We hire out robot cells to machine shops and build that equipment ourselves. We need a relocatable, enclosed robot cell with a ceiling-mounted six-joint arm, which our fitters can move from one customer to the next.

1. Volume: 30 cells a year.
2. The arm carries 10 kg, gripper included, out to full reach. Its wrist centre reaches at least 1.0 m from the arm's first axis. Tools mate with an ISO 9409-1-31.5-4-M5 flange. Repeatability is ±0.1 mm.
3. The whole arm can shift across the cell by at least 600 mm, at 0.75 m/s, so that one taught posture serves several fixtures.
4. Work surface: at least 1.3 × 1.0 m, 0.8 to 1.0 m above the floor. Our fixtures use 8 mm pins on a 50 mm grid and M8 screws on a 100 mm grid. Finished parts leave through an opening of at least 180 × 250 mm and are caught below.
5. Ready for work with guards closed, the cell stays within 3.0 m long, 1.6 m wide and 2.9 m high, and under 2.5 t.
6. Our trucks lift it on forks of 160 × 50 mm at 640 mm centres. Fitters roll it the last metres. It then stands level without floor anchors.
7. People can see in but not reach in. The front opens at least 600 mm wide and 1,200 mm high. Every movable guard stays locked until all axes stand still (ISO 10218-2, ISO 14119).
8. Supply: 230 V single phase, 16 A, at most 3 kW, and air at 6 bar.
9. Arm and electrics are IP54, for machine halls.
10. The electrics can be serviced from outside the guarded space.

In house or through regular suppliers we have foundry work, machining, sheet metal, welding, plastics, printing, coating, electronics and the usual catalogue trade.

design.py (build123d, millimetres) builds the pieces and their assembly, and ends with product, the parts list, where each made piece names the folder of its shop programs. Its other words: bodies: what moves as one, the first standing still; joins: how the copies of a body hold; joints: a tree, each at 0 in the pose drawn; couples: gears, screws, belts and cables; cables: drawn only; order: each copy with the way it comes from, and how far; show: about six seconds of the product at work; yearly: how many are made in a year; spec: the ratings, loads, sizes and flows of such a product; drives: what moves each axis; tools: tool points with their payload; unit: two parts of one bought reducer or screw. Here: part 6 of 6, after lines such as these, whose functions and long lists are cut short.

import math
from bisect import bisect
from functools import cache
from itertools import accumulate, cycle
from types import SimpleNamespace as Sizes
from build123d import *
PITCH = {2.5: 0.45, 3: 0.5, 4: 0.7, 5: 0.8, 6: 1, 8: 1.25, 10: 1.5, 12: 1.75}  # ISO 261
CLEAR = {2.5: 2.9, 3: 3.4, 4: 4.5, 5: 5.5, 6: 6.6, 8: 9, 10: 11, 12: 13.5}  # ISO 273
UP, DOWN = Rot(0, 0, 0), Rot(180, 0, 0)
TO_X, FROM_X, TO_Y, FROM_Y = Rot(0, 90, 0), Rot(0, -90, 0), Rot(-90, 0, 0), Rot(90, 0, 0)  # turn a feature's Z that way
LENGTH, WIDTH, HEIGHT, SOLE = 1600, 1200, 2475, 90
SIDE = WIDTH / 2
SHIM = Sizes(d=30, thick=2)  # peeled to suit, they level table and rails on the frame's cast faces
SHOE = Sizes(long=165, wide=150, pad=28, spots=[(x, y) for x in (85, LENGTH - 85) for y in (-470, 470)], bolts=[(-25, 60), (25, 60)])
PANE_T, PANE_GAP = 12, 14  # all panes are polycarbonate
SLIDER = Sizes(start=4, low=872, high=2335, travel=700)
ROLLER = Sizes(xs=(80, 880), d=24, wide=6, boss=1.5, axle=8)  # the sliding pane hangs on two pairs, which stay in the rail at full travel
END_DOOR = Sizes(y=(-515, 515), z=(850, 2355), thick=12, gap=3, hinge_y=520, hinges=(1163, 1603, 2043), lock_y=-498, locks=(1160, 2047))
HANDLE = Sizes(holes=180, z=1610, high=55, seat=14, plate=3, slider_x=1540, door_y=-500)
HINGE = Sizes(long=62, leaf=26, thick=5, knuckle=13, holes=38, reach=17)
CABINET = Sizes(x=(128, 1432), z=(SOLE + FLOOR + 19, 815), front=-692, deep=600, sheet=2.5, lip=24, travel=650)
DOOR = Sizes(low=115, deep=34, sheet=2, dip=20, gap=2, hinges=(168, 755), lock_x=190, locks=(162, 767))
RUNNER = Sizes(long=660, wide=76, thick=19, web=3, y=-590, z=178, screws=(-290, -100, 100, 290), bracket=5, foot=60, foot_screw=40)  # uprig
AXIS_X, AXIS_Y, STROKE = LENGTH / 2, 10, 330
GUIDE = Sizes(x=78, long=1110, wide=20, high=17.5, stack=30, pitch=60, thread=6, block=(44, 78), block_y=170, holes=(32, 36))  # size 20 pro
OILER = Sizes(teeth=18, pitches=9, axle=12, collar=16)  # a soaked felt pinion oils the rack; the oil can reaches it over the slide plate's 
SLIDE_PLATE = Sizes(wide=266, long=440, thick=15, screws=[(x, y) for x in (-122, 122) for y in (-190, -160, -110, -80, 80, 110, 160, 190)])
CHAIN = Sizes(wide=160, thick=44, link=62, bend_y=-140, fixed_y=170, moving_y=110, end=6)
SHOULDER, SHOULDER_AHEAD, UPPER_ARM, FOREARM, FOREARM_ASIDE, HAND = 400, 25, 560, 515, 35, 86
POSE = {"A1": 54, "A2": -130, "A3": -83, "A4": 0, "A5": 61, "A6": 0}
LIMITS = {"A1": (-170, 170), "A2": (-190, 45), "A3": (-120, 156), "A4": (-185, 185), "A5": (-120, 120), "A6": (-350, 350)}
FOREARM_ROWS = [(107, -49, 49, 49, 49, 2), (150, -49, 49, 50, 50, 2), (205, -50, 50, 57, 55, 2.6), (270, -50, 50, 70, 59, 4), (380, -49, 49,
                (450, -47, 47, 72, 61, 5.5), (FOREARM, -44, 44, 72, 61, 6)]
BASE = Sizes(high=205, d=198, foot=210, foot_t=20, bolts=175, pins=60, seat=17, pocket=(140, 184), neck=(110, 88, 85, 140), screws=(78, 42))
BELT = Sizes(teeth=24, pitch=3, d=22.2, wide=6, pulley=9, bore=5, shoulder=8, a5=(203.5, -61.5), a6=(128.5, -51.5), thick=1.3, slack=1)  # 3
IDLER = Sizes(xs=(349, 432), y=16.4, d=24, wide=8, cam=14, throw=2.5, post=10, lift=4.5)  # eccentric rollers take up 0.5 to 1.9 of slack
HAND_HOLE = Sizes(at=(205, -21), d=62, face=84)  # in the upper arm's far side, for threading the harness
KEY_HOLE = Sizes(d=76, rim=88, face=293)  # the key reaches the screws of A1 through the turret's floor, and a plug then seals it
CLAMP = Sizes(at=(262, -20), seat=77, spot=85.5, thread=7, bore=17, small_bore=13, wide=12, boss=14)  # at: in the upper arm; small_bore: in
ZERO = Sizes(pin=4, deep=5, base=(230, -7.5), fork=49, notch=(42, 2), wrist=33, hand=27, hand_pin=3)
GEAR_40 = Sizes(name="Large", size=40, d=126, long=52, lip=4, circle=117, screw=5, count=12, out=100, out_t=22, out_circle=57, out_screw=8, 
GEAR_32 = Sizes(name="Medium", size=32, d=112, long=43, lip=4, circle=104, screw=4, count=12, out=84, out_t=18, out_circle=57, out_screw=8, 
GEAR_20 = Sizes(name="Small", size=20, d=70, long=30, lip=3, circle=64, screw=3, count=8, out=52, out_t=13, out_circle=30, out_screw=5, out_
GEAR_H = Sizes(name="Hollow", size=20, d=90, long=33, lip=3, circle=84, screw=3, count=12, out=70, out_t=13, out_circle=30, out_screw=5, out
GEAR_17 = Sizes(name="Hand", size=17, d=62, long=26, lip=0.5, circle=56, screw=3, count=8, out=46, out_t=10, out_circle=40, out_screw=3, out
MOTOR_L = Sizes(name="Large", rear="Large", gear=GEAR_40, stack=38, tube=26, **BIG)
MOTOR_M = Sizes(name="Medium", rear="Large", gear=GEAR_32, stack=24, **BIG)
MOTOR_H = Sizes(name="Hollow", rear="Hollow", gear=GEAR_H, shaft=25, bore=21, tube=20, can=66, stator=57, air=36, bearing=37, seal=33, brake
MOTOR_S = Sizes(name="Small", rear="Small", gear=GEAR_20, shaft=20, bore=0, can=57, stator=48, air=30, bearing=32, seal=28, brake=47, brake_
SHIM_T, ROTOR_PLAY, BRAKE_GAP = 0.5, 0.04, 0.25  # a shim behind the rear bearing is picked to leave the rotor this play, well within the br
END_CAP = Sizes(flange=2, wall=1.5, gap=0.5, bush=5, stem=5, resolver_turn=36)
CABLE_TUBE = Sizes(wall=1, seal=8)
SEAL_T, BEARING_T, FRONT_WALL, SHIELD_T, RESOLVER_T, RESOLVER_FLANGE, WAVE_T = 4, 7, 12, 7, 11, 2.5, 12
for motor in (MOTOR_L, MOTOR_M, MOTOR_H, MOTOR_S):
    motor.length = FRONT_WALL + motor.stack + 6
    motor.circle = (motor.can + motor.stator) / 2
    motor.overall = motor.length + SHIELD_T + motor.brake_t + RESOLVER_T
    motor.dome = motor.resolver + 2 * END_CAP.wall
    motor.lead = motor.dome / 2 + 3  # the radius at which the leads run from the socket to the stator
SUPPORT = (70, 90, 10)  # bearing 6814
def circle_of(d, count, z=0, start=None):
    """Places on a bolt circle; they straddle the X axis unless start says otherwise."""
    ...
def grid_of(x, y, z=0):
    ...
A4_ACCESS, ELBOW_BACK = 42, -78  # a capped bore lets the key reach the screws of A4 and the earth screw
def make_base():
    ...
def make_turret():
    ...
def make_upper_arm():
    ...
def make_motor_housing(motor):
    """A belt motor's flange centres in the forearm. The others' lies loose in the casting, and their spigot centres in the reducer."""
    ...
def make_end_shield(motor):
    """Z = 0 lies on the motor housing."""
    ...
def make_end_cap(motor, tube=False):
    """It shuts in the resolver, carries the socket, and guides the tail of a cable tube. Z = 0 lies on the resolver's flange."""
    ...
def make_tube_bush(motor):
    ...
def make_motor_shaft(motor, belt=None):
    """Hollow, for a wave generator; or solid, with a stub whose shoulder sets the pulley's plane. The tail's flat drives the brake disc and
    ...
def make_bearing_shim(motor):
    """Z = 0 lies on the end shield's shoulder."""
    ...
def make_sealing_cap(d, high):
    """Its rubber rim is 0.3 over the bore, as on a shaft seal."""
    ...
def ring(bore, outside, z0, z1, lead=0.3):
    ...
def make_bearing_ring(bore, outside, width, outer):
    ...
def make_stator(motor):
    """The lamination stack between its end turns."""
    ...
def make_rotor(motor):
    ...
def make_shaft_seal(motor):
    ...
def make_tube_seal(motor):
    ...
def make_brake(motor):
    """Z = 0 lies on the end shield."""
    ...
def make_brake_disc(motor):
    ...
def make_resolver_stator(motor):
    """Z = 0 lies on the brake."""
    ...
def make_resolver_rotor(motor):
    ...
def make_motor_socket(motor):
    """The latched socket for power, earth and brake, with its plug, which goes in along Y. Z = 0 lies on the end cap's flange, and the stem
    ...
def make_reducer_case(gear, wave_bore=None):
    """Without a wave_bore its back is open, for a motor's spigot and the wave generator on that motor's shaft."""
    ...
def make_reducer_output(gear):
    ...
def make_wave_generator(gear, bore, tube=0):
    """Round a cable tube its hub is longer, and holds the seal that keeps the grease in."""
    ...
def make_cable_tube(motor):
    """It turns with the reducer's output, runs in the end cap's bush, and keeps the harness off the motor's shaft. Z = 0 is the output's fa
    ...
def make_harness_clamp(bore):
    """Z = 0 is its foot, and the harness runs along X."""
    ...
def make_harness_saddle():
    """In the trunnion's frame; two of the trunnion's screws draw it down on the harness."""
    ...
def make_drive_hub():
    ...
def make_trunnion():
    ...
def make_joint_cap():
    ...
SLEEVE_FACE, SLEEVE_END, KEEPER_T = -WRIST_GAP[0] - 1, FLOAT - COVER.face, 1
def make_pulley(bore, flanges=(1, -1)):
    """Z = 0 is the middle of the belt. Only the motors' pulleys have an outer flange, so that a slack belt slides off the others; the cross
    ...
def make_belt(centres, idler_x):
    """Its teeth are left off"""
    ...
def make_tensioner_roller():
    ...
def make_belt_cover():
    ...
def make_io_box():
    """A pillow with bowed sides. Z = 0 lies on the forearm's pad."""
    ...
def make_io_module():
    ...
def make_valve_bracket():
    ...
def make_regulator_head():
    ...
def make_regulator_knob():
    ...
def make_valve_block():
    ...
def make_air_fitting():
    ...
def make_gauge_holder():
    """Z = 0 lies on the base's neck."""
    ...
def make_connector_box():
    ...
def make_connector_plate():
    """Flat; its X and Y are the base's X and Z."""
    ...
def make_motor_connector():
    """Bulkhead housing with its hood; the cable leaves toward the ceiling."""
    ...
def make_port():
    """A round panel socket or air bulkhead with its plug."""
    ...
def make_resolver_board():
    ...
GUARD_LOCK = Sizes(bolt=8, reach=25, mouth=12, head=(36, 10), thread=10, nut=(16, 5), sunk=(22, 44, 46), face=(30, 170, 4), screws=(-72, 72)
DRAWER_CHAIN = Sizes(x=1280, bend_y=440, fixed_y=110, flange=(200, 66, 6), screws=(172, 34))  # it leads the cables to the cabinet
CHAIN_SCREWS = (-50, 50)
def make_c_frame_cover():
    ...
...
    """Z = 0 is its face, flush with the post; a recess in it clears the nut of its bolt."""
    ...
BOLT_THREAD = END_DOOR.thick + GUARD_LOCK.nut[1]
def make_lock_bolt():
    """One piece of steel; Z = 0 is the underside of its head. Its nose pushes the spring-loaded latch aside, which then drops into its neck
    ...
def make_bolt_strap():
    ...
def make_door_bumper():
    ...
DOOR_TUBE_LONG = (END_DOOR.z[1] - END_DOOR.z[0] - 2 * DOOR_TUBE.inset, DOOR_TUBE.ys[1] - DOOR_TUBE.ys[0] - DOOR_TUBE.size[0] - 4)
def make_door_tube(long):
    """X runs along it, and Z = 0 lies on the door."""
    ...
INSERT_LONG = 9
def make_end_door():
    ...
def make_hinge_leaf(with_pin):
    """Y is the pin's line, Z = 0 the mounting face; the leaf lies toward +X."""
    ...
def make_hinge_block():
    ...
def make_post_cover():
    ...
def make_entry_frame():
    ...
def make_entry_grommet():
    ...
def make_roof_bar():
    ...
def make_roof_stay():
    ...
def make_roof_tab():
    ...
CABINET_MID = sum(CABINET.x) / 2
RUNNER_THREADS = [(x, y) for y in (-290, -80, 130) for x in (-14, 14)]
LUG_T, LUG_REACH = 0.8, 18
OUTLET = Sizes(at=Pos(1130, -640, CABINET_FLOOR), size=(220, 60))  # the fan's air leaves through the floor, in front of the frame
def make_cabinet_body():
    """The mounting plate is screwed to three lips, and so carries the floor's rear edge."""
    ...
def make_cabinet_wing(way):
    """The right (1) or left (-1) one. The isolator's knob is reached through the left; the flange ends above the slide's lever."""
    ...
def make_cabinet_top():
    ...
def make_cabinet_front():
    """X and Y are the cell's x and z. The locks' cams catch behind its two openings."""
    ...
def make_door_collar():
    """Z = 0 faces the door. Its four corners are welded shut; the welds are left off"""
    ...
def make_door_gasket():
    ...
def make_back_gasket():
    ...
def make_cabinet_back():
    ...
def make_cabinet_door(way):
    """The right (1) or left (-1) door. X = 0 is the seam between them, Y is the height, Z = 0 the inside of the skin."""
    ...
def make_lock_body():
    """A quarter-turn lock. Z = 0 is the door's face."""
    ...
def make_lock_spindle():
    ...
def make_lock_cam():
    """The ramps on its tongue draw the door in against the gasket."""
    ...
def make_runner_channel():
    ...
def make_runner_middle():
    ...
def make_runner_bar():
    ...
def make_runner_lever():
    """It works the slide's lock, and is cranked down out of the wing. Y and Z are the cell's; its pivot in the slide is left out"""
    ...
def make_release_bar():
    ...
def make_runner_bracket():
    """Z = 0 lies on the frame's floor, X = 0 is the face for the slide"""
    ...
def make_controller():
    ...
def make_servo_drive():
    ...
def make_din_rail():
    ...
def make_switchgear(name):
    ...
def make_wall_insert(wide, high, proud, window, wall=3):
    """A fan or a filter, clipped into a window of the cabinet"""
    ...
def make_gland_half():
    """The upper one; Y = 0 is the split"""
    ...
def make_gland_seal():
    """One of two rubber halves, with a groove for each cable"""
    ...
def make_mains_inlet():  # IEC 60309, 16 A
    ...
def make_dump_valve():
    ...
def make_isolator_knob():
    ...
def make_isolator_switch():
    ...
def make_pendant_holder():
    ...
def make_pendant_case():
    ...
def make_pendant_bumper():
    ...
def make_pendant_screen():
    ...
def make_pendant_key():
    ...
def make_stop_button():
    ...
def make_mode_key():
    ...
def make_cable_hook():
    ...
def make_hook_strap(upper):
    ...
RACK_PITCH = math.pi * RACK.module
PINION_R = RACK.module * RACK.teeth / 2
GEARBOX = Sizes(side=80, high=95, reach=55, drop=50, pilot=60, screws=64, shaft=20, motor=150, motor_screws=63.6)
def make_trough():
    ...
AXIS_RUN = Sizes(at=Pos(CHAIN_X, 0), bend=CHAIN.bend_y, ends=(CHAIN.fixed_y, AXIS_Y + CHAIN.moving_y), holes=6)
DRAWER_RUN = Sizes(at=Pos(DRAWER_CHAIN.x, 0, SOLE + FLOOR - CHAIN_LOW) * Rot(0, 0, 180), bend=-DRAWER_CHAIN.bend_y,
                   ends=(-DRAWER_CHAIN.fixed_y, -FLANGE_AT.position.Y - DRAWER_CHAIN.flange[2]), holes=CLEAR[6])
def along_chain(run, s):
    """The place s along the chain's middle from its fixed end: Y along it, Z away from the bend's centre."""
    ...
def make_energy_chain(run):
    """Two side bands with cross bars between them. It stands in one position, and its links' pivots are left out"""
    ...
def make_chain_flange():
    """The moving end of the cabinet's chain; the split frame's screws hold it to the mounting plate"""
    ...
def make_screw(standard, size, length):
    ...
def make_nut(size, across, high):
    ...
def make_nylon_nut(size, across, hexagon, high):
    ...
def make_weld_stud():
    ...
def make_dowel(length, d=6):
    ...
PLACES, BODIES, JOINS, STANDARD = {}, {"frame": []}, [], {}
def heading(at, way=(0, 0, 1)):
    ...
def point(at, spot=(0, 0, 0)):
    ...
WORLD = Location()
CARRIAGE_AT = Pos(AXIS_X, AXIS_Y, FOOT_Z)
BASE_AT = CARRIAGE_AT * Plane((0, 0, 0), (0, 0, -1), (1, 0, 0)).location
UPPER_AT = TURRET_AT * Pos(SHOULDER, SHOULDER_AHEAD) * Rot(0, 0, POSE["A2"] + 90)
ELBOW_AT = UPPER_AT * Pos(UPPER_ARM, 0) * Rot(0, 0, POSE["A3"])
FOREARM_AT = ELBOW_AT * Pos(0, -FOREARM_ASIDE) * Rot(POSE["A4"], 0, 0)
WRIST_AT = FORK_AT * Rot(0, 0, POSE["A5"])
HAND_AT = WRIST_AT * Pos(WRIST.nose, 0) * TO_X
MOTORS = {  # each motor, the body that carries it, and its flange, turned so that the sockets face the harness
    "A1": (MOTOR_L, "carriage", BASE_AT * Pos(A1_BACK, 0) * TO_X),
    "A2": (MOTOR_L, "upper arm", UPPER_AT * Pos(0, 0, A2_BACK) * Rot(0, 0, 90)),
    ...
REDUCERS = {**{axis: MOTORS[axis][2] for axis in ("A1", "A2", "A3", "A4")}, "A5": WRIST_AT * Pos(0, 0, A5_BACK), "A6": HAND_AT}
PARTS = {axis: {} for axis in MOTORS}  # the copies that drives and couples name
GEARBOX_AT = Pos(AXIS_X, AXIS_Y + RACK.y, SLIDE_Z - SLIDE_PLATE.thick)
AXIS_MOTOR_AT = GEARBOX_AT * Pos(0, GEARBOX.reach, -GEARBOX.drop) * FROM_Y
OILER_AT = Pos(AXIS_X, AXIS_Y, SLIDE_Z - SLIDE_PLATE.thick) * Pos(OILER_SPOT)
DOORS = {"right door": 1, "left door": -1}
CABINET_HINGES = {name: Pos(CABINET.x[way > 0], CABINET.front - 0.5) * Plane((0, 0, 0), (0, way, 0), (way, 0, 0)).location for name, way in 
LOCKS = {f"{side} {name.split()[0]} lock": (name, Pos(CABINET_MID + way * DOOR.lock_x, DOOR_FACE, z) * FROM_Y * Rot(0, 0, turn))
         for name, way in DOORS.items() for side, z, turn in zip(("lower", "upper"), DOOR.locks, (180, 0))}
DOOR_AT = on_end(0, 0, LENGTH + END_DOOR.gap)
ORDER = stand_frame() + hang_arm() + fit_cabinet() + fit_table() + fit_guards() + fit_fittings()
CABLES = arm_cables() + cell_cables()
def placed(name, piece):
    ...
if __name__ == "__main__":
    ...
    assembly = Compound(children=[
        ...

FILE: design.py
        *placed("Tensioner roller", make_tensioner_roller()),  # Tensioner roller
        PLACES["A6 belt"][0] * make_belt(BELT.a6[0], IDLER.xs[1]),  # A6 belt-1
        PLACES["Wrist pulley"][0] * make_pulley(BELT.bore, flanges=()),  # Wrist pulley-1
        PLACES["Tensioner spacer"][0] * ring(CLEAR[4], IDLER.post, 0, BELT.a6[1] - BELT.a5[1]),  # Tensioner spacer-1
        PLACES["A5 belt"][0] * make_belt(BELT.a5[0], IDLER.xs[0]),  # A5 belt-1
        PLACES["IO box"][0] * make_io_box(),  # IO box-1
        PLACES["IO module"][0] * make_io_module(),  # IO module-1
        PLACES["Belt cover"][0] * make_belt_cover(),  # Belt cover-1
        PLACES["Valve bracket"][0] * make_valve_bracket(),  # Valve bracket-1
        PLACES["Valve block"][0] * make_valve_block(),  # Valve block-1
        PLACES["Regulator"][0] * make_regulator_head(),  # Regulator-1
        PLACES["Regulator knob"][0] * make_regulator_knob(),  # Regulator knob-1
        PLACES["Air fitting"][0] * make_air_fitting(),  # Air fitting-1
        PLACES["Bore cap"][0] * make_sealing_cap(A4_ACCESS, 7),  # Bore cap-1
        PLACES["Medium motor housing"][0] * make_motor_housing(MOTOR_M),  # Medium motor housing-1
        *placed("Large motor bearing outer ring", make_bearing_ring(MOTOR_L.shaft, MOTOR_L.bearing, BEARING_T, outer=True)),  # Large motor bearing outer ring
        *placed("Large motor bearing inner ring", make_bearing_ring(MOTOR_L.shaft, MOTOR_L.bearing, BEARING_T, outer=False)),  # Large motor bearing inner ring
        PLACES["Medium motor shaft"][0] * make_motor_shaft(MOTOR_M),  # Medium motor shaft-1
        PLACES["Medium stator"][0] * make_stator(MOTOR_M),  # Medium stator-1
        PLACES["Medium rotor"][0] * make_rotor(MOTOR_M),  # Medium rotor-1
        *placed("Large shaft seal", make_shaft_seal(MOTOR_L)),  # Large shaft seal
        *placed("Large end shield", make_end_shield(MOTOR_L)),  # Large end shield
        *placed("Large brake", make_brake(MOTOR_L)),  # Large brake
        *placed("Large brake disc", make_brake_disc(MOTOR_L)),  # Large brake disc
        *placed("Large resolver", make_resolver_stator(MOTOR_L)),  # Large resolver

        *placed("Large resolver rotor", make_resolver_rotor(MOTOR_L)),  # Large resolver rotor
        *placed("Large motor socket", make_motor_socket(MOTOR_L)),  # Large motor socket
        *placed("Large bearing shim", make_bearing_shim(MOTOR_L)),  # Large bearing shim
        *placed("Large end cap", make_end_cap(MOTOR_L)),  # Large end cap
        *placed("Shaft cap", make_sealing_cap(MOTOR_L.bore, 4)),  # Shaft cap
        PLACES["Medium reducer case"][0] * make_reducer_case(GEAR_32),  # Medium reducer case-1
        PLACES["Medium reducer output"][0] * make_reducer_output(GEAR_32),  # Medium reducer output-1
        PLACES["Medium wave generator"][0] * make_wave_generator(GEAR_32, MOTOR_M.shaft - 1),  # Medium wave generator-1
        *placed("Support bearing outer ring", make_bearing_ring(*SUPPORT, outer=True)),  # Support bearing outer ring
        *placed("Support bearing inner ring", make_bearing_ring(*SUPPORT, outer=False)),  # Support bearing inner ring
        PLACES["Upper arm"][0] * make_upper_arm(),  # Upper arm-1
        *placed("Harness clamp", make_harness_clamp(CLAMP.bore)),  # Harness clamp
        *placed("Small harness clamp", make_harness_clamp(CLAMP.small_bore)),  # Small harness clamp
        PLACES["Harness saddle"][0] * make_harness_saddle(),  # Harness saddle-1
        PLACES["Turret plug"][0] * make_plug(KEY_HOLE.d),  # Turret plug-1
        PLACES["Hand hole cap"][0] * make_sealing_cap(HAND_HOLE.d, 7),  # Hand hole cap-1
        *placed("Large motor housing", make_motor_housing(MOTOR_L)),  # Large motor housing
        *placed("Large motor shaft", make_motor_shaft(MOTOR_L)),  # Large motor shaft
        *placed("Large stator", make_stator(MOTOR_L)),  # Large stator
        *placed("Large rotor", make_rotor(MOTOR_L)),  # Large rotor
        PLACES["Large reducer case"][0] * make_reducer_case(GEAR_40),  # Large reducer case-1
        PLACES["Large reducer output"][0] * make_reducer_output(GEAR_40),  # Large reducer output-1
        PLACES["Large wave generator"][0] * make_wave_generator(GEAR_40, MOTOR_L.shaft - 1),  # Large wave generator-1
        *placed("Drive hub", make_drive_hub()),  # Drive hub
        *placed("Trunnion", make_trunnion()),  # Trunnion
        *placed("Joint cap", make_joint_cap()),  # Joint cap
        PLACES["Connector plate"][0] * make_connector_plate(),  # Connector plate-1
        PLACES["Motor connector"][0] * make_motor_connector(),  # Motor connector-1
        *placed("Port", make_port()),  # Port
        *placed("Port nut", make_nut(16, 19, 3)),  # Port nut
        PLACES["Connector box"][0] * make_connector_box(),  # Connector box-1
        PLACES["Resolver board"][0] * make_resolver_board(),  # Resolver board-1
        PLACES["Base"][0] * make_base(),  # Base-1
        PLACES["Base reducer case"][0] * make_reducer_case(GEAR_40),  # Base reducer case-1
        PLACES["Base reducer output"][0] * make_reducer_output(GEAR_40),  # Base reducer output-1
        PLACES["Base wave generator"][0] * make_wave_generator(GEAR_40, MOTOR_L.shaft - 1, MOTOR_L.tube),  # Base wave generator-1
        PLACES["Large cable tube"][0] * make_cable_tube(MOTOR_L),  # Large cable tube-1
        PLACES["Base end cap"][0] * make_end_cap(MOTOR_L, tube=True),  # Base end cap-1
        PLACES["Large tube bush"][0] * make_tube_bush(MOTOR_L),  # Large tube bush-1
        PLACES["Large tube seal"][0] * make_tube_seal(MOTOR_L),  # Large tube seal-1
        PLACES["Gauge dowel"][0] * make_dowel(12, ZERO.pin),  # Gauge dowel-1
        PLACES["Gauge holder"][0] * make_gauge_holder(),  # Gauge holder-1
        PLACES["Turret"][0] * make_turret(),  # Turret-1
        PLACES["Trough"][0] * make_trough(),  # Trough-1
        PLACES["Cabinet body"][0] * make_cabinet_body(),  # Cabinet body-1
        PLACES["Cabinet front"][0] * make_cabinet_front(),  # Cabinet front-1
        PLACES["Cabinet top"][0] * make_cabinet_top(),  # Cabinet top-1
        PLACES["Right wing"][0] * make_cabinet_wing(1),  # Right wing-1
        PLACES["Left wing"][0] * make_cabinet_wing(-1),  # Left wing-1
        *placed("Door collar", make_door_collar()),  # Door collar
        PLACES["Outlet filter"][0] * make_wall_insert(*OUTLET.size, 8, (200, 44), CABINET.sheet),  # Outlet filter-1
        *placed("Runner channel", make_runner_channel()),  # Runner channel
        *placed("Runner middle", make_runner_middle()),  # Runner middle
        *placed("Runner bracket", make_runner_bracket()),  # Runner bracket
        *placed("Runner bar", make_runner_bar()),  # Runner bar
        *placed("Runner lever", make_runner_lever()),  # Runner lever
        PLACES["Release bar"][0] * make_release_bar(),  # Release bar-1
        PLACES["Isolator switch"][0] * make_isolator_switch(),  # Isolator switch-1
        PLACES["Isolator knob"][0] * make_isolator_knob(),  # Isolator knob-1
        PLACES["Right door"][0] * make_cabinet_door(1),  # Right door-1
        *placed("Weld stud", make_weld_stud()),  # Weld stud
        *placed("Nut M5", make_nylon_nut(5, 8, 4.7, 6.2)),  # Nut M5
        *placed("Door gasket", make_door_gasket()),  # Door gasket
        *placed("Hinge leaf", make_hinge_leaf(True)),  # Hinge leaf
        *placed("Hinge wing", make_hinge_leaf(False)),  # Hinge wing
        PLACES["Left door"][0] * make_cabinet_door(-1),  # Left door-1
        *placed("Lock body", make_lock_body()),  # Lock body
        *placed("Lock spindle", make_lock_spindle()),  # Lock spindle
        *placed("Lock nut", make_nut(20, 24, 5)),  # Lock nut
        *placed("Lock cam", make_lock_cam()),  # Lock cam
        PLACES["Cabinet back"][0] * make_cabinet_back(),  # Cabinet back-1
        PLACES["Top-hat rail"][0] * make_din_rail(),  # Top-hat rail-1
        PLACES["Circuit breaker"][0] * make_switchgear("Circuit breaker"),  # Circuit breaker-1
        PLACES["Power supply"][0] * make_switchgear("Power supply"),  # Power supply-1
        PLACES["Safety relay"][0] * make_switchgear("Safety relay"),  # Safety relay-1
        PLACES["Contactor"][0] * make_switchgear("Contactor"),  # Contactor-1
        PLACES["Fieldbus coupler"][0] * make_switchgear("Fieldbus coupler"),  # Fieldbus coupler-1
        PLACES["Terminal strip"][0] * make_switchgear("Terminal strip"),  # Terminal strip-1
        PLACES["Servo drive"][0] * make_servo_drive(),  # Servo drive-1
        PLACES["Filter fan"][0] * make_wall_insert(125, 125, 50, (100, 100)),  # Filter fan-1
        *placed("Gland half", make_gland_half()),  # Gland half
        *placed("Gland seal", make_gland_seal()),  # Gland seal
        PLACES["Back gasket"][0] * make_back_gasket(),  # Back gasket-1
        PLACES["Drawer chain"][0] * make_energy_chain(DRAWER_RUN),  # Drawer chain-1
        PLACES["Chain flange"][0] * make_chain_flange(),  # Chain flange-1
        PLACES["Controller"][0] * make_controller(),  # Controller-1
        PLACES["Catch tray"][0] * make_catch_tray(),  # Catch tray-1
        PLACES["Right table"][0] * make_table_half(True),  # Right table-1
        PLACES["Left table"][0] * make_table_half(False),  # Left table-1
        *placed("Pane block", make_pane_block()),  # Pane block
        *placed("End pane", make_end_pane()),  # End pane
        *placed("Pane washer", make_pane_washer()),  # Pane washer
        *placed("Pane spacer", make_pane_spacer()),  # Pane spacer
        *placed("C pane", make_c_pane()),  # C pane
        *placed("Pane rosette", make_pane_rosette()),  # Pane rosette
        PLACES["Rear pane"][0] * make_rear_pane(),  # Rear pane-1
        PLACES["Lower rail"][0] * make_rail(False),  # Lower rail-1
        *placed("Rail plug", make_rail_plug()),  # Rail plug
        PLACES["Upper rail"][0] * make_rail(True),  # Upper rail-1
        PLACES["Post cover"][0] * make_post_cover(),  # Post cover-1
        *placed("Guard switch", make_guard_switch()),  # Guard switch
        *placed("Lock bolt", make_lock_bolt()),  # Lock bolt
        PLACES["Bolt strap"][0] * make_bolt_strap(),  # Bolt strap-1
        *placed("Thin nut M10", make_nut(GUARD_LOCK.thread, *GUARD_LOCK.nut)),  # Thin nut M10
        *placed("Door bumper", make_door_bumper()),  # Door bumper
        *placed("Pane joiner", make_pane_joiner()),  # Pane joiner
        *placed("Levelling shim", ring(CLEAR[8], SHIM.d, 0, SHIM.thick, lead=0)),  # Levelling shim
        *placed("Corner plate", make_corner_plate()),  # Corner plate
        PLACES["Roof lid"][0] * make_roof_lid(),  # Roof lid-1
        *placed("C-frame cover", make_c_frame_cover()),  # C-frame cover
        PLACES["Sliding pane"][0] * make_sliding_pane(),  # Sliding pane-1
        *placed("Stud roller", make_pane_roller(True)),  # Stud roller
        *placed("Nut roller", make_pane_roller(False)),  # Nut roller
        PLACES["Slider buffer"][0] * make_slider_buffer(),  # Slider buffer-1
        PLACES["Handle plate"][0] * make_handle_plate(),  # Handle plate-1
        *placed("Bow handle", make_bow_handle()),  # Bow handle
        *placed("Washer", ring(6.4, 18, 0, 1.6, lead=0)),  # Washer
        *placed("Nut M6", make_nylon_nut(6, 10, 5.2, 7)),  # Nut M6
        PLACES["Stop pin"][0] * make_dowel(35),  # Stop pin-1
        PLACES["End door"][0] * make_end_door(),  # End door-1
        *placed("Upright door tube", make_door_tube(DOOR_TUBE_LONG[0])),  # Upright door tube
        *placed("Level door tube", make_door_tube(DOOR_TUBE_LONG[1])),  # Level door tube
        *placed("Insert M5", ring(5, 6, -INSERT_LONG, 0, lead=0)),  # Insert M5
        *placed("Insert M6", ring(6, 7, -INSERT_LONG, 0, lead=0)),  # Insert M6
        *placed("Hinge block", make_hinge_block()),  # Hinge block
        PLACES["Cable hook"][0] * make_cable_hook(),  # Cable hook-1
        PLACES["Hook strap"][0] * make_hook_strap(True),  # Hook strap-1
        PLACES["Hook tie"][0] * make_hook_strap(False),  # Hook tie-1
        PLACES["Mains inlet"][0] * make_mains_inlet(),  # Mains inlet-1
        PLACES["Dump valve"][0] * make_dump_valve(),  # Dump valve-1
        PLACES["Entry frame"][0] * make_entry_frame(),  # Entry frame-1
        *placed("Entry grommet", make_entry_grommet()),  # Entry grommet
        PLACES["Pendant holder"][0] * make_pendant_holder(),  # Pendant holder-1
        PLACES["Pendant case"][0] * make_pendant_case(),  # Pendant case-1
        PLACES["Pendant bumper"][0] * make_pendant_bumper(),  # Pendant bumper-1
        PLACES["Pendant screen"][0] * make_pendant_screen(),  # Pendant screen-1
        PLACES["Stop button"][0] * make_stop_button(),  # Stop button-1
        PLACES["Mode key"][0] * make_mode_key(),  # Mode key-1
        *placed("Pendant key", make_pendant_key()),  # Pendant key
        PLACES["Roof bar"][0] * make_roof_bar(),  # Roof bar-1
        PLACES["Roof stay"][0] * make_roof_stay(),  # Roof stay-1
        PLACES["Roof tab"][0] * make_roof_tab(),  # Roof tab-1
        *placed("Bolt M12x45", make_screw("ISO4017", 12, 45)),  # Bolt M12x45
        *placed("Bolt M12x70", make_screw("ISO4017", 12, 70)),  # Bolt M12x70
        *placed("Button screw M3x16", make_screw("ISO7380", 3, 16)),  # Button screw M3x16
        *placed("Button screw M4x10", make_screw("ISO7380", 4, 10)),  # Button screw M4x10
        *placed("Button screw M4x16", make_screw("ISO7380", 4, 16)),  # Button screw M4x16
        *placed("Button screw M5x6", make_screw("ISO7380", 5, 6)),  # Button screw M5x6
        *placed("Button screw M5x8", make_screw("ISO7380", 5, 8)),  # Button screw M5x8
        *placed("Button screw M5x10", make_screw("ISO7380", 5, 10)),  # Button screw M5x10
        *placed("Button screw M5x12", make_screw("ISO7380", 5, 12)),  # Button screw M5x12
        *placed("Button screw M5x14", make_screw("ISO7380", 5, 14)),  # Button screw M5x14
        PLACES["Button screw M5x16"][0] * make_screw("ISO7380", 5, 16),  # Button screw M5x16-1
        PLACES["Button screw M5x25"][0] * make_screw("ISO7380", 5, 25),  # Button screw M5x25-1
        PLACES["Button screw M5x35"][0] * make_screw("ISO7380", 5, 35),  # Button screw M5x35-1
        *placed("Button screw M6x10", make_screw("ISO7380", 6, 10)),  # Button screw M6x10
        *placed("Button screw M6x12", make_screw("ISO7380", 6, 12)),  # Button screw M6x12
        *placed("Button screw M6x16", make_screw("ISO7380", 6, 16)),  # Button screw M6x16
        *placed("Button screw M6x22", make_screw("ISO7380", 6, 22)),  # Button screw M6x22
        *placed("Button screw M8x20", make_screw("ISO7380", 8, 20)),  # Button screw M8x20
        *placed("Button screw M8x45", make_screw("ISO7380", 8, 45)),  # Button screw M8x45
        *placed("Screw M2.5x14", make_screw("ISO4762", 2.5, 14)),  # Screw M2.5x14
        *placed("Screw M2.5x25", make_screw("ISO4762", 2.5, 25)),  # Screw M2.5x25
        *placed("Screw M3x10", make_screw("ISO4762", 3, 10)),  # Screw M3x10
        *placed("Screw M3x12", make_screw("ISO4762", 3, 12)),  # Screw M3x12
        *placed("Screw M3x14", make_screw("ISO4762", 3, 14)),  # Screw M3x14
        *placed("Screw M3x18", make_screw("ISO4762", 3, 18)),  # Screw M3x18
        *placed("Screw M3x30", make_screw("ISO4762", 3, 30)),  # Screw M3x30
        *placed("Screw M3x40", make_screw("ISO4762", 3, 40)),  # Screw M3x40
        *placed("Screw M4x8", make_screw("ISO4762", 4, 8)),  # Screw M4x8
        *placed("Screw M4x14", make_screw("ISO4762", 4, 14)),  # Screw M4x14
        *placed("Screw M4x16", make_screw("ISO4762", 4, 16)),  # Screw M4x16
        *placed("Screw M4x25", make_screw("ISO4762", 4, 25)),  # Screw M4x25
        PLACES["Screw M4x30"][0] * make_screw("ISO4762", 4, 30),  # Screw M4x30-1
        *placed("Screw M4x50", make_screw("ISO4762", 4, 50)),  # Screw M4x50
        *placed("Screw M5x8", make_screw("ISO4762", 5, 8)),  # Screw M5x8
        *placed("Screw M5x14", make_screw("ISO4762", 5, 14)),  # Screw M5x14
        *placed("Screw M5x16", make_screw("ISO4762", 5, 16)),  # Screw M5x16
        *placed("Screw M5x18", make_screw("ISO4762", 5, 18)),  # Screw M5x18
        *placed("Screw M5x20", make_screw("ISO4762", 5, 20)),  # Screw M5x20
        *placed("Screw M5x22", make_screw("ISO4762", 5, 22)),  # Screw M5x22
        *placed("Screw M5x60", make_screw("ISO4762", 5, 60)),  # Screw M5x60
        *placed("Screw M6x12", make_screw("ISO4762", 6, 12)),  # Screw M6x12
        *placed("Screw M6x16", make_screw("ISO4762", 6, 16)),  # Screw M6x16
        *placed("Screw M6x18", make_screw("ISO4762", 6, 18)),  # Screw M6x18
        *placed("Screw M6x20", make_screw("ISO4762", 6, 20)),  # Screw M6x20
        *placed("Screw M6x22", make_screw("ISO4762", 6, 22)),  # Screw M6x22
        *placed("Screw M6x25", make_screw("ISO4762", 6, 25)),  # Screw M6x25
        *placed("Screw M6x40", make_screw("ISO4762", 6, 40)),  # Screw M6x40
        *placed("Screw M8x25", make_screw("ISO4762", 8, 25)),  # Screw M8x25
        *placed("Screw M8x30", make_screw("ISO4762", 8, 30)),  # Screw M8x30
        *placed("Screw M8x40", make_screw("ISO4762", 8, 40)),  # Screw M8x40
        *placed("Screw M8x50", make_screw("ISO4762", 8, 50)),  # Screw M8x50
        PLACES["Screw M8x60"][0] * make_screw("ISO4762", 8, 60),  # Screw M8x60-1
        *placed("Screw M10x35", make_screw("ISO4762", 10, 35)),  # Screw M10x35
        *placed("Screw M12x50", make_screw("ISO4762", 12, 50)),  # Screw M12x50
        *placed("Tapping screw 2.9x9.5", make_screw("TAPPING", 2.9, 9.5)),  # Tapping screw 2.9x9.5
    ])


# ================================================================== the product
def made(material, finish):
    return {"material": material, "finish": finish}


def bought(name, finish, grams=None, threads=(), material=None):
    return {key: value for key, value in (("bought", name), ("finish", finish), ("grams", grams), ("threads", list(threads)), ("material", material)) if value}


def threads(size, places, depth, male=False, pitch=None):
    return [{"male": male, "d": size, "pitch": pitch or PITCH[size], "from": point(at), "to": point(at, (0, 0, -depth))} for at in places]


WHITE, ORANGE, DARK, GREY, BLACK = "#ecedeb paint", "#e2690f paint", "#33373d paint", "#b9bec1 paint", "black plastic"
A356, ALU, SHEET_ALU, S235, C45 = "aluminium A356", "aluminium 6061-T6", "aluminium 5052-H32", "mild steel S235", "steel C45"
REAR = {"Large": (MOTOR_L, "4 N m", 2), "Hollow": (MOTOR_H, "0.6 N m", 0.7), "Small": (MOTOR_S, "0.6 N m", 0.55)}
MOTOR_NAMES = {"Large": ("frameless servomotor 1 kW 325 V 3.2 N m 4.5 A", 900, 260), "Medium": ("frameless servomotor 600 W 325 V 1.7 N m 2.6 A", 540, 150),
               "Hollow": ("frameless servomotor 200 W 325 V 0.45 N m 1.1 A, bore 28", 200, 40), "Small": ("frameless servomotor 200 W 325 V 0.45 N m 1.1 A", 150, 30)}


# A1 has 80:1, so that its size 40 wave generator stays at the 4,000 rpm that grease allows; A2 has 120:1, to hold 10 kg at full stretch
RATIOS = {"A1": 80, "A2": 120, "A3": 100, "A4": 100, "A5": 100, "A6": 50}


PIECES = {
    "Frame": made(A356, WHITE), "Cross tube": made(S235, WHITE), "Tube disc": made(S235, WHITE), "Fork pocket": made(S235, GREY),
    "Left table": made(ALU, "#8d8d8f anodised aluminium"), "Right table": made(ALU, "#8d8d8f anodised aluminium"), "Catch tray": made("stainless steel 304", "stainless steel"),
    "C pane": made("PC", "clear"), "Rear pane": made("PC", "clear"), "Sliding pane": made("PC", "clear"), "End pane": made("PC", "clear"), "End door": made("PC", "clear"),
    "Upright door tube": made("aluminium 6063-T6", "aluminium"), "Level door tube": made("aluminium 6063-T6", "aluminium"),
    "Pane spacer": made(ALU, "aluminium"), "Pane rosette": made("stainless steel 303", "stainless steel"), "Pane block": made(ALU, "aluminium"), "Hinge block": made(ALU, "aluminium"),
    "Lower rail": made("aluminium 6063-T6", WHITE), "Upper rail": made("aluminium 6063-T6", WHITE), "Handle plate": made(S235, WHITE),
    "Post cover": made(S235, WHITE), "Recess panel": made(S235, WHITE), "Roof bar": made(ALU, "aluminium"), "Roof stay": made(S235, WHITE), "Roof tab": made(S235, GREY),
    "Cabinet body": made(S235, DARK), "Left wing": made(S235, DARK), "Right wing": made(S235, DARK), "Runner bracket": made(S235, "zinc steel"),
    "Cabinet top": made(S235, GREY), "Cabinet front": made(S235, GREY), "Door collar": made(S235, GREY), "Cabinet back": made(S235, "zinc steel"), "Right door": made(S235, DARK), "Left door": made(S235, DARK),
    "Pendant holder": made(S235, "#26333f paint"), "Cable hook": made(S235, "#26333f paint"), "Hook strap": made(S235, "#26333f paint"), "Hook tie": made(S235, "#26333f paint"),
    "Axis plate": made(ALU, "aluminium"), "Slide plate": made(ALU, "black anodised aluminium"), "End stop": made(ALU, "aluminium"), "Switch cam": made(S235, "zinc steel"), "Sensor plate": made(ALU, ORANGE),
    "Carriage": made(A356, ORANGE), "Trough": made(SHEET_ALU, GREY), "Chain bracket": made(S235, GREY),
    "Base": made(A356, "#252324 paint"), "Turret": made(A356, ORANGE), "Upper arm": made(A356, ORANGE), "Elbow housing": made(A356, ORANGE), "Forearm": made(A356, ORANGE), "Wrist housing": made(A356, ORANGE),
    "Drive hub": made("aluminium 7075-T6", "aluminium"), "Trunnion": made("aluminium 7075-T6", "aluminium"), "Joint cap": made("acetal (POM)", BLACK),
    "Wrist hub": made(ALU, ORANGE), "Hub lid": made(SHEET_ALU, ORANGE), "Wrist sleeve": made("aluminium 7075-T6", "aluminium"), "Tool flange": made("stainless steel 303", "stainless steel"),
    "Cross shaft": made(C45, "steel"), "Hand shaft": made(C45, "steel"), "Wrist shaft": made("case-hardening steel 16MnCr5", "steel"),
    "Belt motor shaft": made(C45, "steel"), "Short motor shaft": made(C45, "steel"), "Base end cap": made(ALU, "aluminium"),
    "Belt cover": made("PA12", ORANGE), "IO box": made("PA12", BLACK), "Connector box": made("PA12", BLACK), "Connector plate": made("stainless steel 304", "stainless steel"),
    "Valve bracket": made("stainless steel 304", "stainless steel"), "Bearing keeper": made("stainless steel 304", "stainless steel"), "Gauge holder": made(ALU, "aluminium"), "Resolver board": made("FR4", "green"),
    "Roof lid": made(SHEET_ALU, WHITE), "C-frame cover": made(SHEET_ALU, WHITE), "Corner plate": made(S235, WHITE), "Bolt strap": made(S235, "zinc steel"), "Release bar": made(ALU, "aluminium"),
    "Frame plug": bought("cover plug 42", "white rubber", 8, material="rubber EPDM"), "Rail plug": bought("flush cover plug 11", "#ecedeb rubber", 0.3, material="rubber EPDM"),
    "Wedge shoe": bought("levelling wedge shoe 150 x 165, 20 kN", "#b4b2ae paint", 9000, threads(12, [Pos(x, y, SOLE) for x, y in SHOE.bolts], 25), "cast iron"),
    "Shoe pad": bought("levelling wedge shoe 150 x 165, 20 kN", "black rubber", 800, material="rubber NBR"),
    **{f"Castor {part}": bought("heavy swivel castor 66, 7 kN", finish, grams) for part, finish, grams in (("plate", "zinc steel", 380), ("fork", "zinc steel", 700), ("wheel", BLACK, 450))},
    "Bow handle": bought("bow handle 180", BLACK, 110, material="PA6-GF30"), **{f"Nut M{size}": {"bought": f"ISO7040 M{size}"} for size in (5, 6)}, **{f"Insert M{size}": {"bought": f"INSERT M{size}x{INSERT_LONG}"} for size in (5, 6)},
    "Pane washer": bought("shoulder washer for M5, flange 16 x 1.2, neck 8 x 5.1", "zinc steel", 2.8), "Washer": bought("large washer ISO 7093, 6.4 x 18 x 1.6", "zinc steel", 2.8), "Clinch nut": {"bought": "CLINCH M5"},
    "Earth lug": bought("ring lug M5 for one or two earth wires of 2.5 mm2", "tin", 1.2, material="copper"), "Lock washer": bought("toothed lock washer DIN 6797, 5.3 x 10", "zinc steel", 0.3),
    "Stop pin": {"bought": "ISO2338 6x35"}, "Dowel": {"bought": "ISO2338 6x16"}, "Gauge dowel": {"bought": "ISO2338 4x12"}, "Jack screw": {"bought": "ISO4026 M8x30"},
    "Diamond pin": bought("diamond locating pin 6 x 16, shank 6.03, head 5.96, hardened and ground", "steel", 3), "Washer M12": {"bought": "ISO7089 M12"},
    "Stud roller": bought("ball-bearing pane roller 24 x 6, 300 N, with stud M5", "white plastic", 14, threads(5, [Pos(0, 0, -PANE_T)], 6, True)),
    "Nut roller": bought("ball-bearing pane roller 24 x 6, 300 N, with thread M5", "white plastic", 10, threads(5, [Pos(0, 0, ROLLER.boss + ROLLER.wide)], ROLLER.boss + ROLLER.wide)),
    "Slider buffer": bought("track buffer for a hanging pane", "black rubber", 80, material="rubber NBR"), "Axis grout": bought("epoxy machine grout", "grey plastic", 3200, material="resin"),
    "Guard switch": bought("coded guard locking switch 24 V, two channels, 1000 N, with a face plate for sinking in", "stainless steel", 260),
    "Lock bolt": bought("coded steel bolt for a guard locking switch, 1000 N, head 36, thread M10", "black paint", 95, threads(GUARD_LOCK.thread, [WORLD], BOLT_THREAD, True), C45),
    "Thin nut M10": {"bought": "ISO4035 M10"}, "Door bumper": bought("push-in bumper 10 x 3 for a 5 mm hole", "black rubber", 1, material="rubber EPDM"), "Levelling shim": bought("laminated peel shim 9 x 30 x 2", "brass", 11),
    "Pane joiner": bought("clear H-profile for 12 mm sheet, with a flared side", "clear", 480, material="PC"),
    "Weld stud": bought("earthing weld stud M5 x 10 with a 13 mm flange", "steel", 2.3, threads(5, [Pos(0, 0, 10)], 10 - LUG_T, True), S235),
    "Door gasket": bought("self-adhesive foam gasket 8 x 6", "black rubber", 20, material="foam"), "Back gasket": bought("self-adhesive foam gasket 11 x 7.5", "black rubber", 16, material="foam"),
    "Outlet filter": bought("outlet filter 220 x 60 IP54", "grey plastic", 90), "Dump valve": bought("lockable hand dump valve with filter, 6 bar, for an 8 mm hose", "aluminium", 160),
    **{f"Hinge {part}": bought("surface hinge 62 x 52, 180 degrees", "black paint", 60, material="zinc") for part in ("leaf", "wing")},
    "Entry frame": bought("split cable entry frame 140 x 104", BLACK, 140), "Entry grommet": bought("split cable entry frame 140 x 104", "grey rubber", 25, material="TPE"),
    "Lock body": bought("quarter-turn lock 20", "chrome", 60, threads(20, [Pos(0, 0, -1)], 33, True, 1.5), "zinc"), "Lock spindle": bought("quarter-turn lock 20", "chrome", 25, material="zinc"),
    "Lock nut": bought("lock nut M20 x 1.5", "zinc steel", 7, threads(20, [Pos(0, 0, 5)], 5, pitch=1.5)), "Lock cam": bought("cam tongue 24, with lead-in", "zinc steel", 17),
    **{f"Runner {part}": bought("heavy three-member telescopic slide 76 x 19 x 660, 270 kg a pair, locked shut and open, with a cranked release lever", "zinc steel", grams, tapped_)
       for part, grams, tapped_ in (("channel", 1700, ()), ("middle", 1500, ()), ("lever", 75, ()), ("bar", 1300, threads(6, [Pos(x, y, RUNNER.thick) for x, y in RUNNER_THREADS], 10)))},
    "Controller": bought("robot controller for six axes, 230 V 2 kVA, with fieldbus master, safety interface, safe workspace monitor, brake outputs and backup battery", "#3b3d40 paint", 33000),
    "Servo drive": bought("fieldbus servo drive 230 V 750 W 13 A peak, logic 24 V, with safe position, safe torque off and brake output", "#3b3d40 plastic", 1900),
    "Top-hat rail": bought("top-hat rail EN 60715 35 x 7.5", "zinc steel", 200),
    **{name: bought(kind, finish, grams) for name, kind, finish, grams in (
        ("Circuit breaker", "circuit breakers 230 V C16 and C6, with fuse for 24 V", "white plastic", 480), ("Power supply", "power supply 230 V to 24 V 10 A 240 W", "grey plastic", 900),
        ("Safety relay", "safety relay 24 V, two channels, with delayed outputs and guard locking outputs", "yellow plastic", 300), ("Contactor", "contactor 230 V 18 A, coil 24 V, with mirror contact", "grey plastic", 400),
        ("Fieldbus coupler", "fieldbus coupler with inputs and outputs 24 V", "white plastic", 300), ("Terminal strip", "terminal blocks 4 mm2 with earth", "grey plastic", 300))},
    "Mains inlet": bought("panel inlet IEC 60309 230 V 16 A", "blue plastic", 110),
    "Filter fan": bought("filter fan 24 V 8 W 100 m3/h IP54", "grey plastic", 400),
    "Gland half": bought("split cable entry frame 196 x 72, IP54, for cables with plugs", BLACK, 70), "Gland seal": bought("split cable entry frame 196 x 72, IP54, for cables with plugs", "grey rubber", 55, material="TPE"),
    "Isolator switch": bought("main isolator switch 230 V 25 A", BLACK, 150, threads(22, [Pos(0, 0, -CABINET.sheet)], 13, pitch=1)),
    "Isolator knob": bought("lockable knob for a main isolator", "red plastic", 30, threads(22, [Pos(0, 0, -1)], 13, True, 1)),
    **{name: bought("teach pendant 24 V with emergency stop, enabling switches and mode key", finish, grams) for name, finish, grams in (
        ("Pendant case", "#34363b plastic", 850), ("Pendant bumper", "#f08c12 plastic", 110), ("Pendant screen", "#76859a plastic", 70), ("Pendant key", "white plastic", 1),
        ("Stop button", "red plastic", 25), ("Mode key", "chrome", 20))},
    "Guide rail": bought("linear guide size 20, rail 1110 with two blocks", "steel", 2450), "Rack": bought("rack set module 2, hardened and ground, quality 6, rack 880 and pinion of 24 teeth", "blackened steel", 2400),
    "Guide block": bought("linear guide size 20, rail 1110 with two blocks", "blackened steel", 300, threads(5, [at * DOWN for at in grid_of(*GUIDE.holes, -GUIDE.stack)], GUIDE.thread)),
    "Pinion": bought("rack set module 2, hardened and ground, quality 6, rack 880 and pinion of 24 teeth", "blackened steel", 230),
    "Felt pinion": bought("oil-soaked felt pinion, module 2, 18 teeth, on an axle M8", "#b9b2a0 fabric", 10, material="felt"),
    "Felt axle": bought("oil-soaked felt pinion, module 2, 18 teeth, on an axle M8", "steel", 36, threads(8, [Pos(0, 0, SLIDE_PLATE.thick)], SLIDE_PLATE.thick - 1, True)),
    "Eccentric": bought("hardened eccentric stop 12 x 6, throw 1, for M5", "blackened steel", 4), "Grout seal": bought("self-adhesive closed-cell foam strip 12 x 7", "black rubber", 35, material="foam"),
    "Gearbox case": bought("low-backlash right-angle planetary gearbox 80, 10:1, 3 arcmin", "black paint", 2900, threads(6, grid_of(GEARBOX.screws, GEARBOX.screws), 12)
                           + threads(5, [Pos(0, GEARBOX.reach, -GEARBOX.drop) * TO_Y * at for at in grid_of(GEARBOX.motor_screws, GEARBOX.motor_screws)], 12)),
    "Gearbox output": bought("low-backlash right-angle planetary gearbox 80, 10:1, 3 arcmin", "steel", 1100), "Gearbox input": bought("low-backlash right-angle planetary gearbox 80, 10:1, 3 arcmin", "steel", 100),
    "Axis motor": bought("servomotor 750 W 230 V 2.4 N m with brake 24 V and resolver", "black paint", 2400), "Axis motor shaft": bought("servomotor 750 W 230 V 2.4 N m with brake 24 V and resolver", "steel", 800),
    "Stop buffer": bought("self-adhesive buffer 90 x 20 x 30, 50 J", "black rubber", 59, material="rubber NBR"), "Reference switch": bought("inductive reference switch 24 V, range 2 mm", BLACK, 45),
    "Energy chain": bought("energy chain 160 x 44, R90, with end brackets", "#24211f plastic", 2000, threads(6, [along_chain(AXIS_RUN, 15) * Pos(x, 0, CHAIN.thick / 2) for x in CHAIN_SCREWS], 9), "PA6-GF30"),
    "Chain end": bought("energy chain 160 x 44, R90, with end brackets", "zinc steel", 220, threads(6, [Pos(x, 0, CHAIN.end) for x in CHAIN_SCREWS], CHAIN.end)),
    "Drawer chain": bought("energy chain 160 x 44, R90, with a flanged end", "#24211f plastic", 2500, material="PA6-GF30"),
    "Chain flange": bought("energy chain 160 x 44, R90, with a flanged end", "zinc steel", 320, threads(6, grid_of(*DRAWER_CHAIN.screws, DRAWER_CHAIN.flange[2]), DRAWER_CHAIN.flange[2])),
    "Mitre gear": bought("mitre gear module 1, 24 teeth, hardened", "steel", 14), "Needle bearing": bought("drawn cup needle bearing HK 0509, 5 x 9 x 9", "steel", 2),
    "Harness saddle": bought("rubber-lined steel saddle clamp 17, holes 48 apart", "zinc steel", 16), "Turret plug": bought("sealing plug 76", "black rubber", 22, material="rubber NBR"),
    "Small harness clamp": bought("rubber-lined loop clamp 10 to 13, drawn shut by a screw M5", BLACK, 7, threads(5, [DOWN], CLAMP.thread)),
    "Harness clamp": bought("rubber-lined loop clamp 13 to 17, drawn shut by a screw M5", BLACK, 8, threads(5, [DOWN], CLAMP.thread)), "Hand hole cap": bought("sealing cap 62 x 7", ORANGE, 15, material="rubber NBR"),
    "Large motor socket": bought("latched motor socket with plug and cable grip, six poles at 5.7 mm, 600 V 23 A", "#f08c12 plastic", 8),
    "Small motor socket": bought("latched motor socket with plug and cable grip, six poles at 3 mm, 600 V 5 A", "#f08c12 plastic", 3),
    "Pulley": bought("flanged toothed pulley 3M, 24 teeth, bore 5", "aluminium", 9), "Wrist pulley": bought("toothed pulley 3M, 24 teeth, bore 5", "aluminium", 8),
    "Tensioner hub": bought("eccentric tension roller 24 x 8", "steel", 9), "Tensioner roller": bought("eccentric tension roller 24 x 8", "steel", 15), "Tensioner spacer": bought("spacer 4.5 x 10 x 10", "steel", 5),
    "Shaft cap": bought("sealing cap 28 x 4", "black rubber", 3, material="rubber NBR"), "Cross pulley": bought("toothed pulley 3M with one flange, 24 teeth, bore 12", "aluminium", 7),
    **{f"{axis} belt": bought(f"toothed belt {2 * centres + BELT.slack + BELT.teeth * BELT.pitch:g}-3M-6", "black rubber", 7, material="rubber CR") for axis, (centres, _) in (("A5", BELT.a5), ("A6", BELT.a6))},
    **{f"{name} {part} ring": bought(kind, "steel", grams) for name, kind, both in (("Support bearing", "ball bearing 6814-2RS 70 x 90 x 10", 134), ("Fork bearing", "ball bearing 6808-2RS 40 x 52 x 7", 33),
       ("Wrist bearing", "ball bearing 6801-2RS 12 x 21 x 5", 6), ("Large motor bearing", "ball bearing 6807-2Z 35 x 47 x 7", 29), ("Small motor bearing", "ball bearing 6804-2Z 20 x 32 x 7", 18),
       ("Hollow motor bearing", "ball bearing 6805-2Z 25 x 37 x 7", 22), ("Input bearing", "ball bearing 634-2RS 4 x 16 x 5", 5)) for part, grams in (("outer", both * 0.65), ("inner", both * 0.35))},

    "Bore cap": bought("sealing cap 42 x 7", ORANGE, 8, material="rubber NBR"), "IO module": bought("fieldbus I/O module 24 V, 8 inputs and 8 outputs", "grey plastic", 90),
    "Valve block": bought("valve block 24 V, three 5/2 valves with vacuum ejector, 6 bar", "aluminium", 380), "Air fitting": bought("barbed press-in cartridge fitting for a 4 mm hose", "#f08c12 plastic", 12),
    "Regulator": bought("pressure regulator 0.5 to 8 bar", "aluminium", 130), "Regulator knob": bought("pressure regulator 0.5 to 8 bar", BLACK, 50),
    "Motor connector": bought("heavy-duty connector size 10B, three 12-pole modules 400 V 10 A and earth, with hood", "#c9c4c0 paint", 300),
    "Port": bought("panel connector M16 with keyed plug", "nickel", 35, threads(16, [Pos(0, 0, -1)], 12, True, 1.5)), "Port nut": bought("lock nut M16 x 1.5", "nickel", 2.7, threads(16, [Pos(0, 0, 3)], 3, pitch=1.5)),
    **{name: {"bought": kind} for name, kind in STANDARD.items()},
}
for motor in (MOTOR_L, MOTOR_M, MOTOR_H, MOTOR_S):
    kind, stator, rotor = MOTOR_NAMES[motor.name]
    PIECES |= {f"{motor.name} motor housing": made(ALU, "aluminium"), f"{motor.name} stator": bought(kind, "copper", stator), f"{motor.name} rotor": bought(kind, "blackened steel", rotor)}
    if motor.bore:
        PIECES[f"{motor.name} motor shaft"] = made(C45, "steel")
for motor in (MOTOR_L, MOTOR_H):
    PIECES |= {f"{motor.name} cable tube": made(C45, "steel"), f"{motor.name} tube bush": bought(f"plain bush {motor.tube} x {motor.tube + 2} x {END_CAP.bush}", "grey plastic", 1, material="acetal (POM)"),
               f"{motor.name} tube seal": bought(f"radial shaft seal {motor.tube} x {motor.tube + CABLE_TUBE.seal} x {SEAL_T}", "black rubber", 2, material="rubber NBR")}
for name, (motor, holds, scale_) in REAR.items():
    brake, resolver = f"spring-applied brake {motor.brake}, 24 V {holds}", f"frameless resolver {motor.resolver}, 3.5 V 8 kHz"
    PIECES |= {f"{name} end shield": made(ALU, "aluminium"), f"{name} end cap": made(ALU, "aluminium"),
               f"{name} shaft seal": bought(f"radial shaft seal {motor.shaft} x {motor.seal} x {SEAL_T}", "black rubber", 2 * scale_, material="rubber NBR"),
               f"{name} bearing shim": bought(f"shim ring for a {motor.bearing} mm bearing, {SHIM_T} thick", "steel", scale_ / 2),
               f"{name} brake": bought(brake, "blackened steel", 190 * scale_), f"{name} brake disc": bought(brake, "steel", 30 * scale_),
               f"{name} resolver": bought(resolver, "aluminium", 55 * scale_), f"{name} resolver rotor": bought(resolver, "steel", 15 * scale_)}
for axis, name, gear in (("A1", "Base", GEAR_40), ("A2", "Large", GEAR_40), ("A3", "Medium", GEAR_32), ("A4", "Hollow", GEAR_H), ("A5", "Wrist", GEAR_20), ("A6", "Hand", GEAR_17)):
    kind = f"{'hollow ' * (gear is GEAR_H)}strain wave reducer size {gear.size}, {RATIOS[axis]}:1{', 306 N m continuous' * (axis == 'A2')}, with crossed roller bearing and lip seal"
    PIECES |= {f"{name} reducer case": bought(kind, ORANGE if gear is GEAR_17 else "steel", gear.grams * 0.45), f"{name} wave generator": bought(kind, "brass", gear.grams * 0.17),
               f"{name if axis == 'A1' else gear.name} reducer output": bought(kind, "blackened steel", gear.grams * 0.38, threads(gear.out_screw, circle_of(gear.out_circle, gear.out_count, gear.long), gear.out_t - 1))}
for name, piece in PIECES.items():
    if "bought" not in piece:
        piece["folder"] = name.lower().replace(" ", "_").replace("-", "_")


def hinge(name, on, moves, at, way=(0, 0, 1), **more):
    return {"name": name, "type": "hinge", "on": on, "moves": moves, "at": point(at), "axis": heading(at, way), **more}


def arm_axis(name, on, moves, at, way):
    return hinge(name, on, moves, at, way, range=[limit - POSE[name] for limit in LIMITS[name]])


def half_stroke(on, moves, lock, **more):
    return {"name": moves, "type": "slide", "on": on, "moves": moves, "at": [CABINET_MID, RUNNER.y, RUNNER.z], "axis": [0, -1, 0], "range": [0, CABINET.travel / 2], "holds_by": lock, **more}


def unlocked(door):
    return {lock: 90 for lock, (on, _) in LOCKS.items() if on == door}


# At the joint: rated torque in N m (the motor's, through gearing of 67 to 80 %), peak torque (the reducer's limit), speed in degrees a second
RATINGS = {"A1": (198, 364, 300), "A2": (306, 398, 188), "A3": (130, 233, 225), "A4": (30, 57, 380), "A5": (30, 57, 310), "A6": (15, 23, 490)}
ALONG, ACROSS = (1, 0, 0), (0, 0, 1)

product = {
    "name": "Robot cell with a hanging arm on a seventh axis",
    "yearly": 30,
    "pieces": PIECES,
    # Castors, levelling wedges, knobs and the pendant's keys move as sold, and have no joints here
    "bodies": BODIES,
    # Screws in the arm and the seventh axis get medium threadlocker, and the arm's covers and caps liquid sealant; neither is drawn
    "joins": JOINS,
    # The ranges of A1 to A7 are the axes' own and reach past the guards: the controller's safe workspace monitor, which knows all seven, keeps the arm inside.
    "joints": [
        {"name": "A7", "type": "slide", "on": "frame", "moves": "carriage", "at": point(CARRIAGE_AT), "axis": [0, 1, 0], "range": [-STROKE - AXIS_Y, STROKE - AXIS_Y]},
        arm_axis("A1", "carriage", "turret", BASE_AT * Pos(BASE.high, 0), ALONG), arm_axis("A2", "turret", "upper arm", UPPER_AT, ACROSS), arm_axis("A3", "upper arm", "elbow", ELBOW_AT, ACROSS),
        arm_axis("A4", "elbow", "forearm", FOREARM_AT * Pos(FOREARM_ROWS[0][0], 0), ALONG), arm_axis("A5", "forearm", "wrist", WRIST_AT, ACROSS), arm_axis("A6", "wrist", "flange", WRIST_AT * Pos(HAND, 0), ALONG),
        hinge("pinion", "carriage", "pinion", GEARBOX_AT), hinge("oiler", "carriage", "oiler", OILER_AT), hinge("A7 rotor", "carriage", "A7 rotor", AXIS_MOTOR_AT),
        *(hinge(f"{axis} rotor", body, f"{axis} rotor", at) for axis, (_, body, at) in MOTORS.items() if axis not in ("A5", "A6")),
        *(hinge(f"{axis} rotor", "forearm", f"{axis} rotor", MOTORS[axis][2], (0, 0, -1)) for axis in ("A5", "A6")),
        hinge("A5 input", "wrist", "A5 input", REDUCERS["A5"]), hinge("A6 input", "wrist", "A6 input", HAND_AT), hinge("A6 cross", "wrist", "A6 cross", WRIST_AT * Pos(0, 0, -SLEEVE_FACE)),
        {"name": "slider", "type": "slide", "on": "frame", "moves": "slider", "at": [LENGTH / 2, -SIDE - PANE_GAP - PANE_T / 2, ROLLER_Z], "axis": [1, 0, 0], "range": [0, SLIDER.travel]},
        hinge("end door", "frame", "end door", DOOR_AT * Pos(END_DOOR.hinge_y, HANDLE.z, END_DOOR.thick + HINGE.knuckle / 2), (0, 1, 0), range=[0, 170]),
        # Each slide's middle member makes half the travel; the second can follow once the cabinet has moved
        half_stroke("frame", "runner 1", ["Runner channel-1", "Runner middle-1"]), half_stroke("runner 1", "cabinet", ["Runner middle-1", "Runner bar-1"]),
        half_stroke("frame", "runner 2", ["Runner channel-2", "Runner middle-2"], after={"runner 1": CABINET.travel / 2}),
        *(hinge(name, "cabinet", name, Pos(way * HINGE.knuckle / 2, 0, DOOR.hinges[0]) * Pos(CABINET_HINGES[name].position), (0, 0, way), range=[0, 170], after=unlocked(name)) for name, way in DOORS.items()),
        *(hinge(lock, door, lock, at, range=[0, 90]) for lock, (door, at) in LOCKS.items()),
    ],
    "couples": [
        {"follows": "pinion", "drive": "A7", "ratio": 180 / math.pi / PINION_R, "between": ["Pinion-1", "Rack-1"]},
        {"follows": "oiler", "drive": "A7", "ratio": 360 / OILER.teeth / RACK_PITCH, "between": ["Felt pinion-1", "Rack-1"]},
        {"follows": "A7 rotor", "drive": "pinion", "ratio": 10, "between": ["Gearbox input-1", "Gearbox output-1"], "unit": True},
        *({"follows": f"{axis} {'input' if axis in ('A5', 'A6') else 'rotor'}", "drive": axis, "ratio": -RATIOS[axis], "between": PARTS[axis]["gearing"], "unit": True} for axis in MOTORS),
        # The belt's pulley turns with the wrist too, by a fiftieth of a degree at the flange for each degree of A5
        {"follows": "A6 cross", "drive": "A6 input", "ratio": 1, "between": ["Mitre gear-2", "Mitre gear-1"]},
        {"follows": "A5 rotor", "drive": "A5 input", "between": PARTS["A5"]["pulleys"], "belt": "A5 belt-1"},
        {"follows": "A6 rotor", "drive": "A6 cross", "between": PARTS["A6"]["pulleys"], "belt": "A6 belt-1"},
    ],
    "drives": [
        # The servo drive limits A7 to 1,800 of its 2,700 N, so that the cell stands free, and its motor to 500 W. Over the last 50 mm at each end the controller holds it to 900 N
        {"joint": "A7", "by": ["Axis motor-1", "Axis motor shaft-1"], "rated": 900, "peak": 1800, "speed": 750, "brake": True},
        *({"joint": axis, "by": PARTS[axis]["motor"], "rated": rated, "peak": peak, "speed": speed, "brake": True, **({"with": "A5"} if axis == "A6" else {})} for axis, (rated, peak, speed) in RATINGS.items()),
    ],
    "tools": [{"on": "Tool flange-1", "at": point(WRIST_AT, (HAND, 0, 0)), "payload_kg": 10}],
    # Supply: 230 V 16 A from the inlet, through isolator and breaker C16 straight to the controller (2 kVA), which so stays on at every stop, and through the contactor to the servo drive (750 W).
    # 24 V 10 A from the power supply (breaker C6) feeds safety relay, guard locks, fieldbus coupler, fan, the drive's logic and brake, and the forearm's I/O module and valves.
    # 325 V DC link in the controller: six axis amplifiers (13 A peak for A1 to A3, 4 A for A4 to A6) and six brake outputs (24 V 1 A); the brakes of A4 to A6 (0.25 A each) share one.
    # A1 to A6: motor and brake by the 14 mm motor cable, the motor connector and one orange cable each, the brakes and earths of A5 and A6 by jumpers from A4; resolver by one green cable each to the
    # resolver board (24 V 0.2 A), and from there by the green data cable to the controller, whose battery lets it store the turn counts when the mains fail.
    # A7: motor and brake by the 8 mm orange cable, resolver by the 7 mm green cable, both to the servo drive; reference switch to the coupler.
    # Fieldbus: from the controller, its master, to the servo drive and on to the coupler. It carries A7's set points one way and its safe position the other.
    # I/O module: the grey cable from the coupler, by a port and the harness; the valves by a grey lead from it. Air, 6 bar: dump valve, port, harness, valves, regulator.
    # Stop circuit, all yellow cables and two channels: the pendant's stop button and enabling switches go by its lead to the controller's safety interface and from there to the
    # safety relay, which also reads the three guard locks. At a stop the controller brakes all seven axes; after 0.5 s the relay opens safe torque off in controller and drive, drops the
    # contactor, whose mirror contact it reads back, and all brakes fall. Only then does it release the guard locks.
    # Earth: from the inlet to a stud on the frame, and by the terminal strip to studs on the mounting plate, the cabinet's body and both doors.
    # The arm's comes with the motor cable (2.5 mm2) to the motor connector, and goes from there to an earth screw in the base and on to one in turret, upper arm, elbow and forearm.
    "cables": CABLES,
    "order": ORDER,
    "show": [
        {"move": {"A7": -10, "A1": 36, "A2": 0, "A3": 4, "A4": 0, "A5": -32, "A6": 0}, "seconds": 0.7},
        {"move": {"A7": -10, "A1": 36, "A2": -17, "A3": 37, "A4": 0, "A5": -48, "A6": 90}, "seconds": 0.7},
        {"move": {"A7": -250, "A1": 36, "A2": 30, "A3": 0, "A4": 90, "A5": -20, "A6": 180}, "seconds": 1.2},
        {"move": {"A7": -250, "A1": 36, "A2": 45, "A3": -8, "A4": 0, "A5": 25, "A6": 0}, "seconds": 0.7},
        {"move": {"A7": 280, "A1": 36, "A2": 84, "A3": -24, "A4": 0, "A5": 1, "A6": -180}, "seconds": 1.4},
        {"move": {"A7": 0, "A1": 0, "A2": 0, "A3": 0, "A4": 0, "A5": 0, "A6": 0}, "seconds": 1.4},
    ],
    "spec": {"grams": 2000000, "volts": 230, "watts": 3000, "ip": 54, "mates": [["Tool flange-1", "PCD 31.5"]]},
}
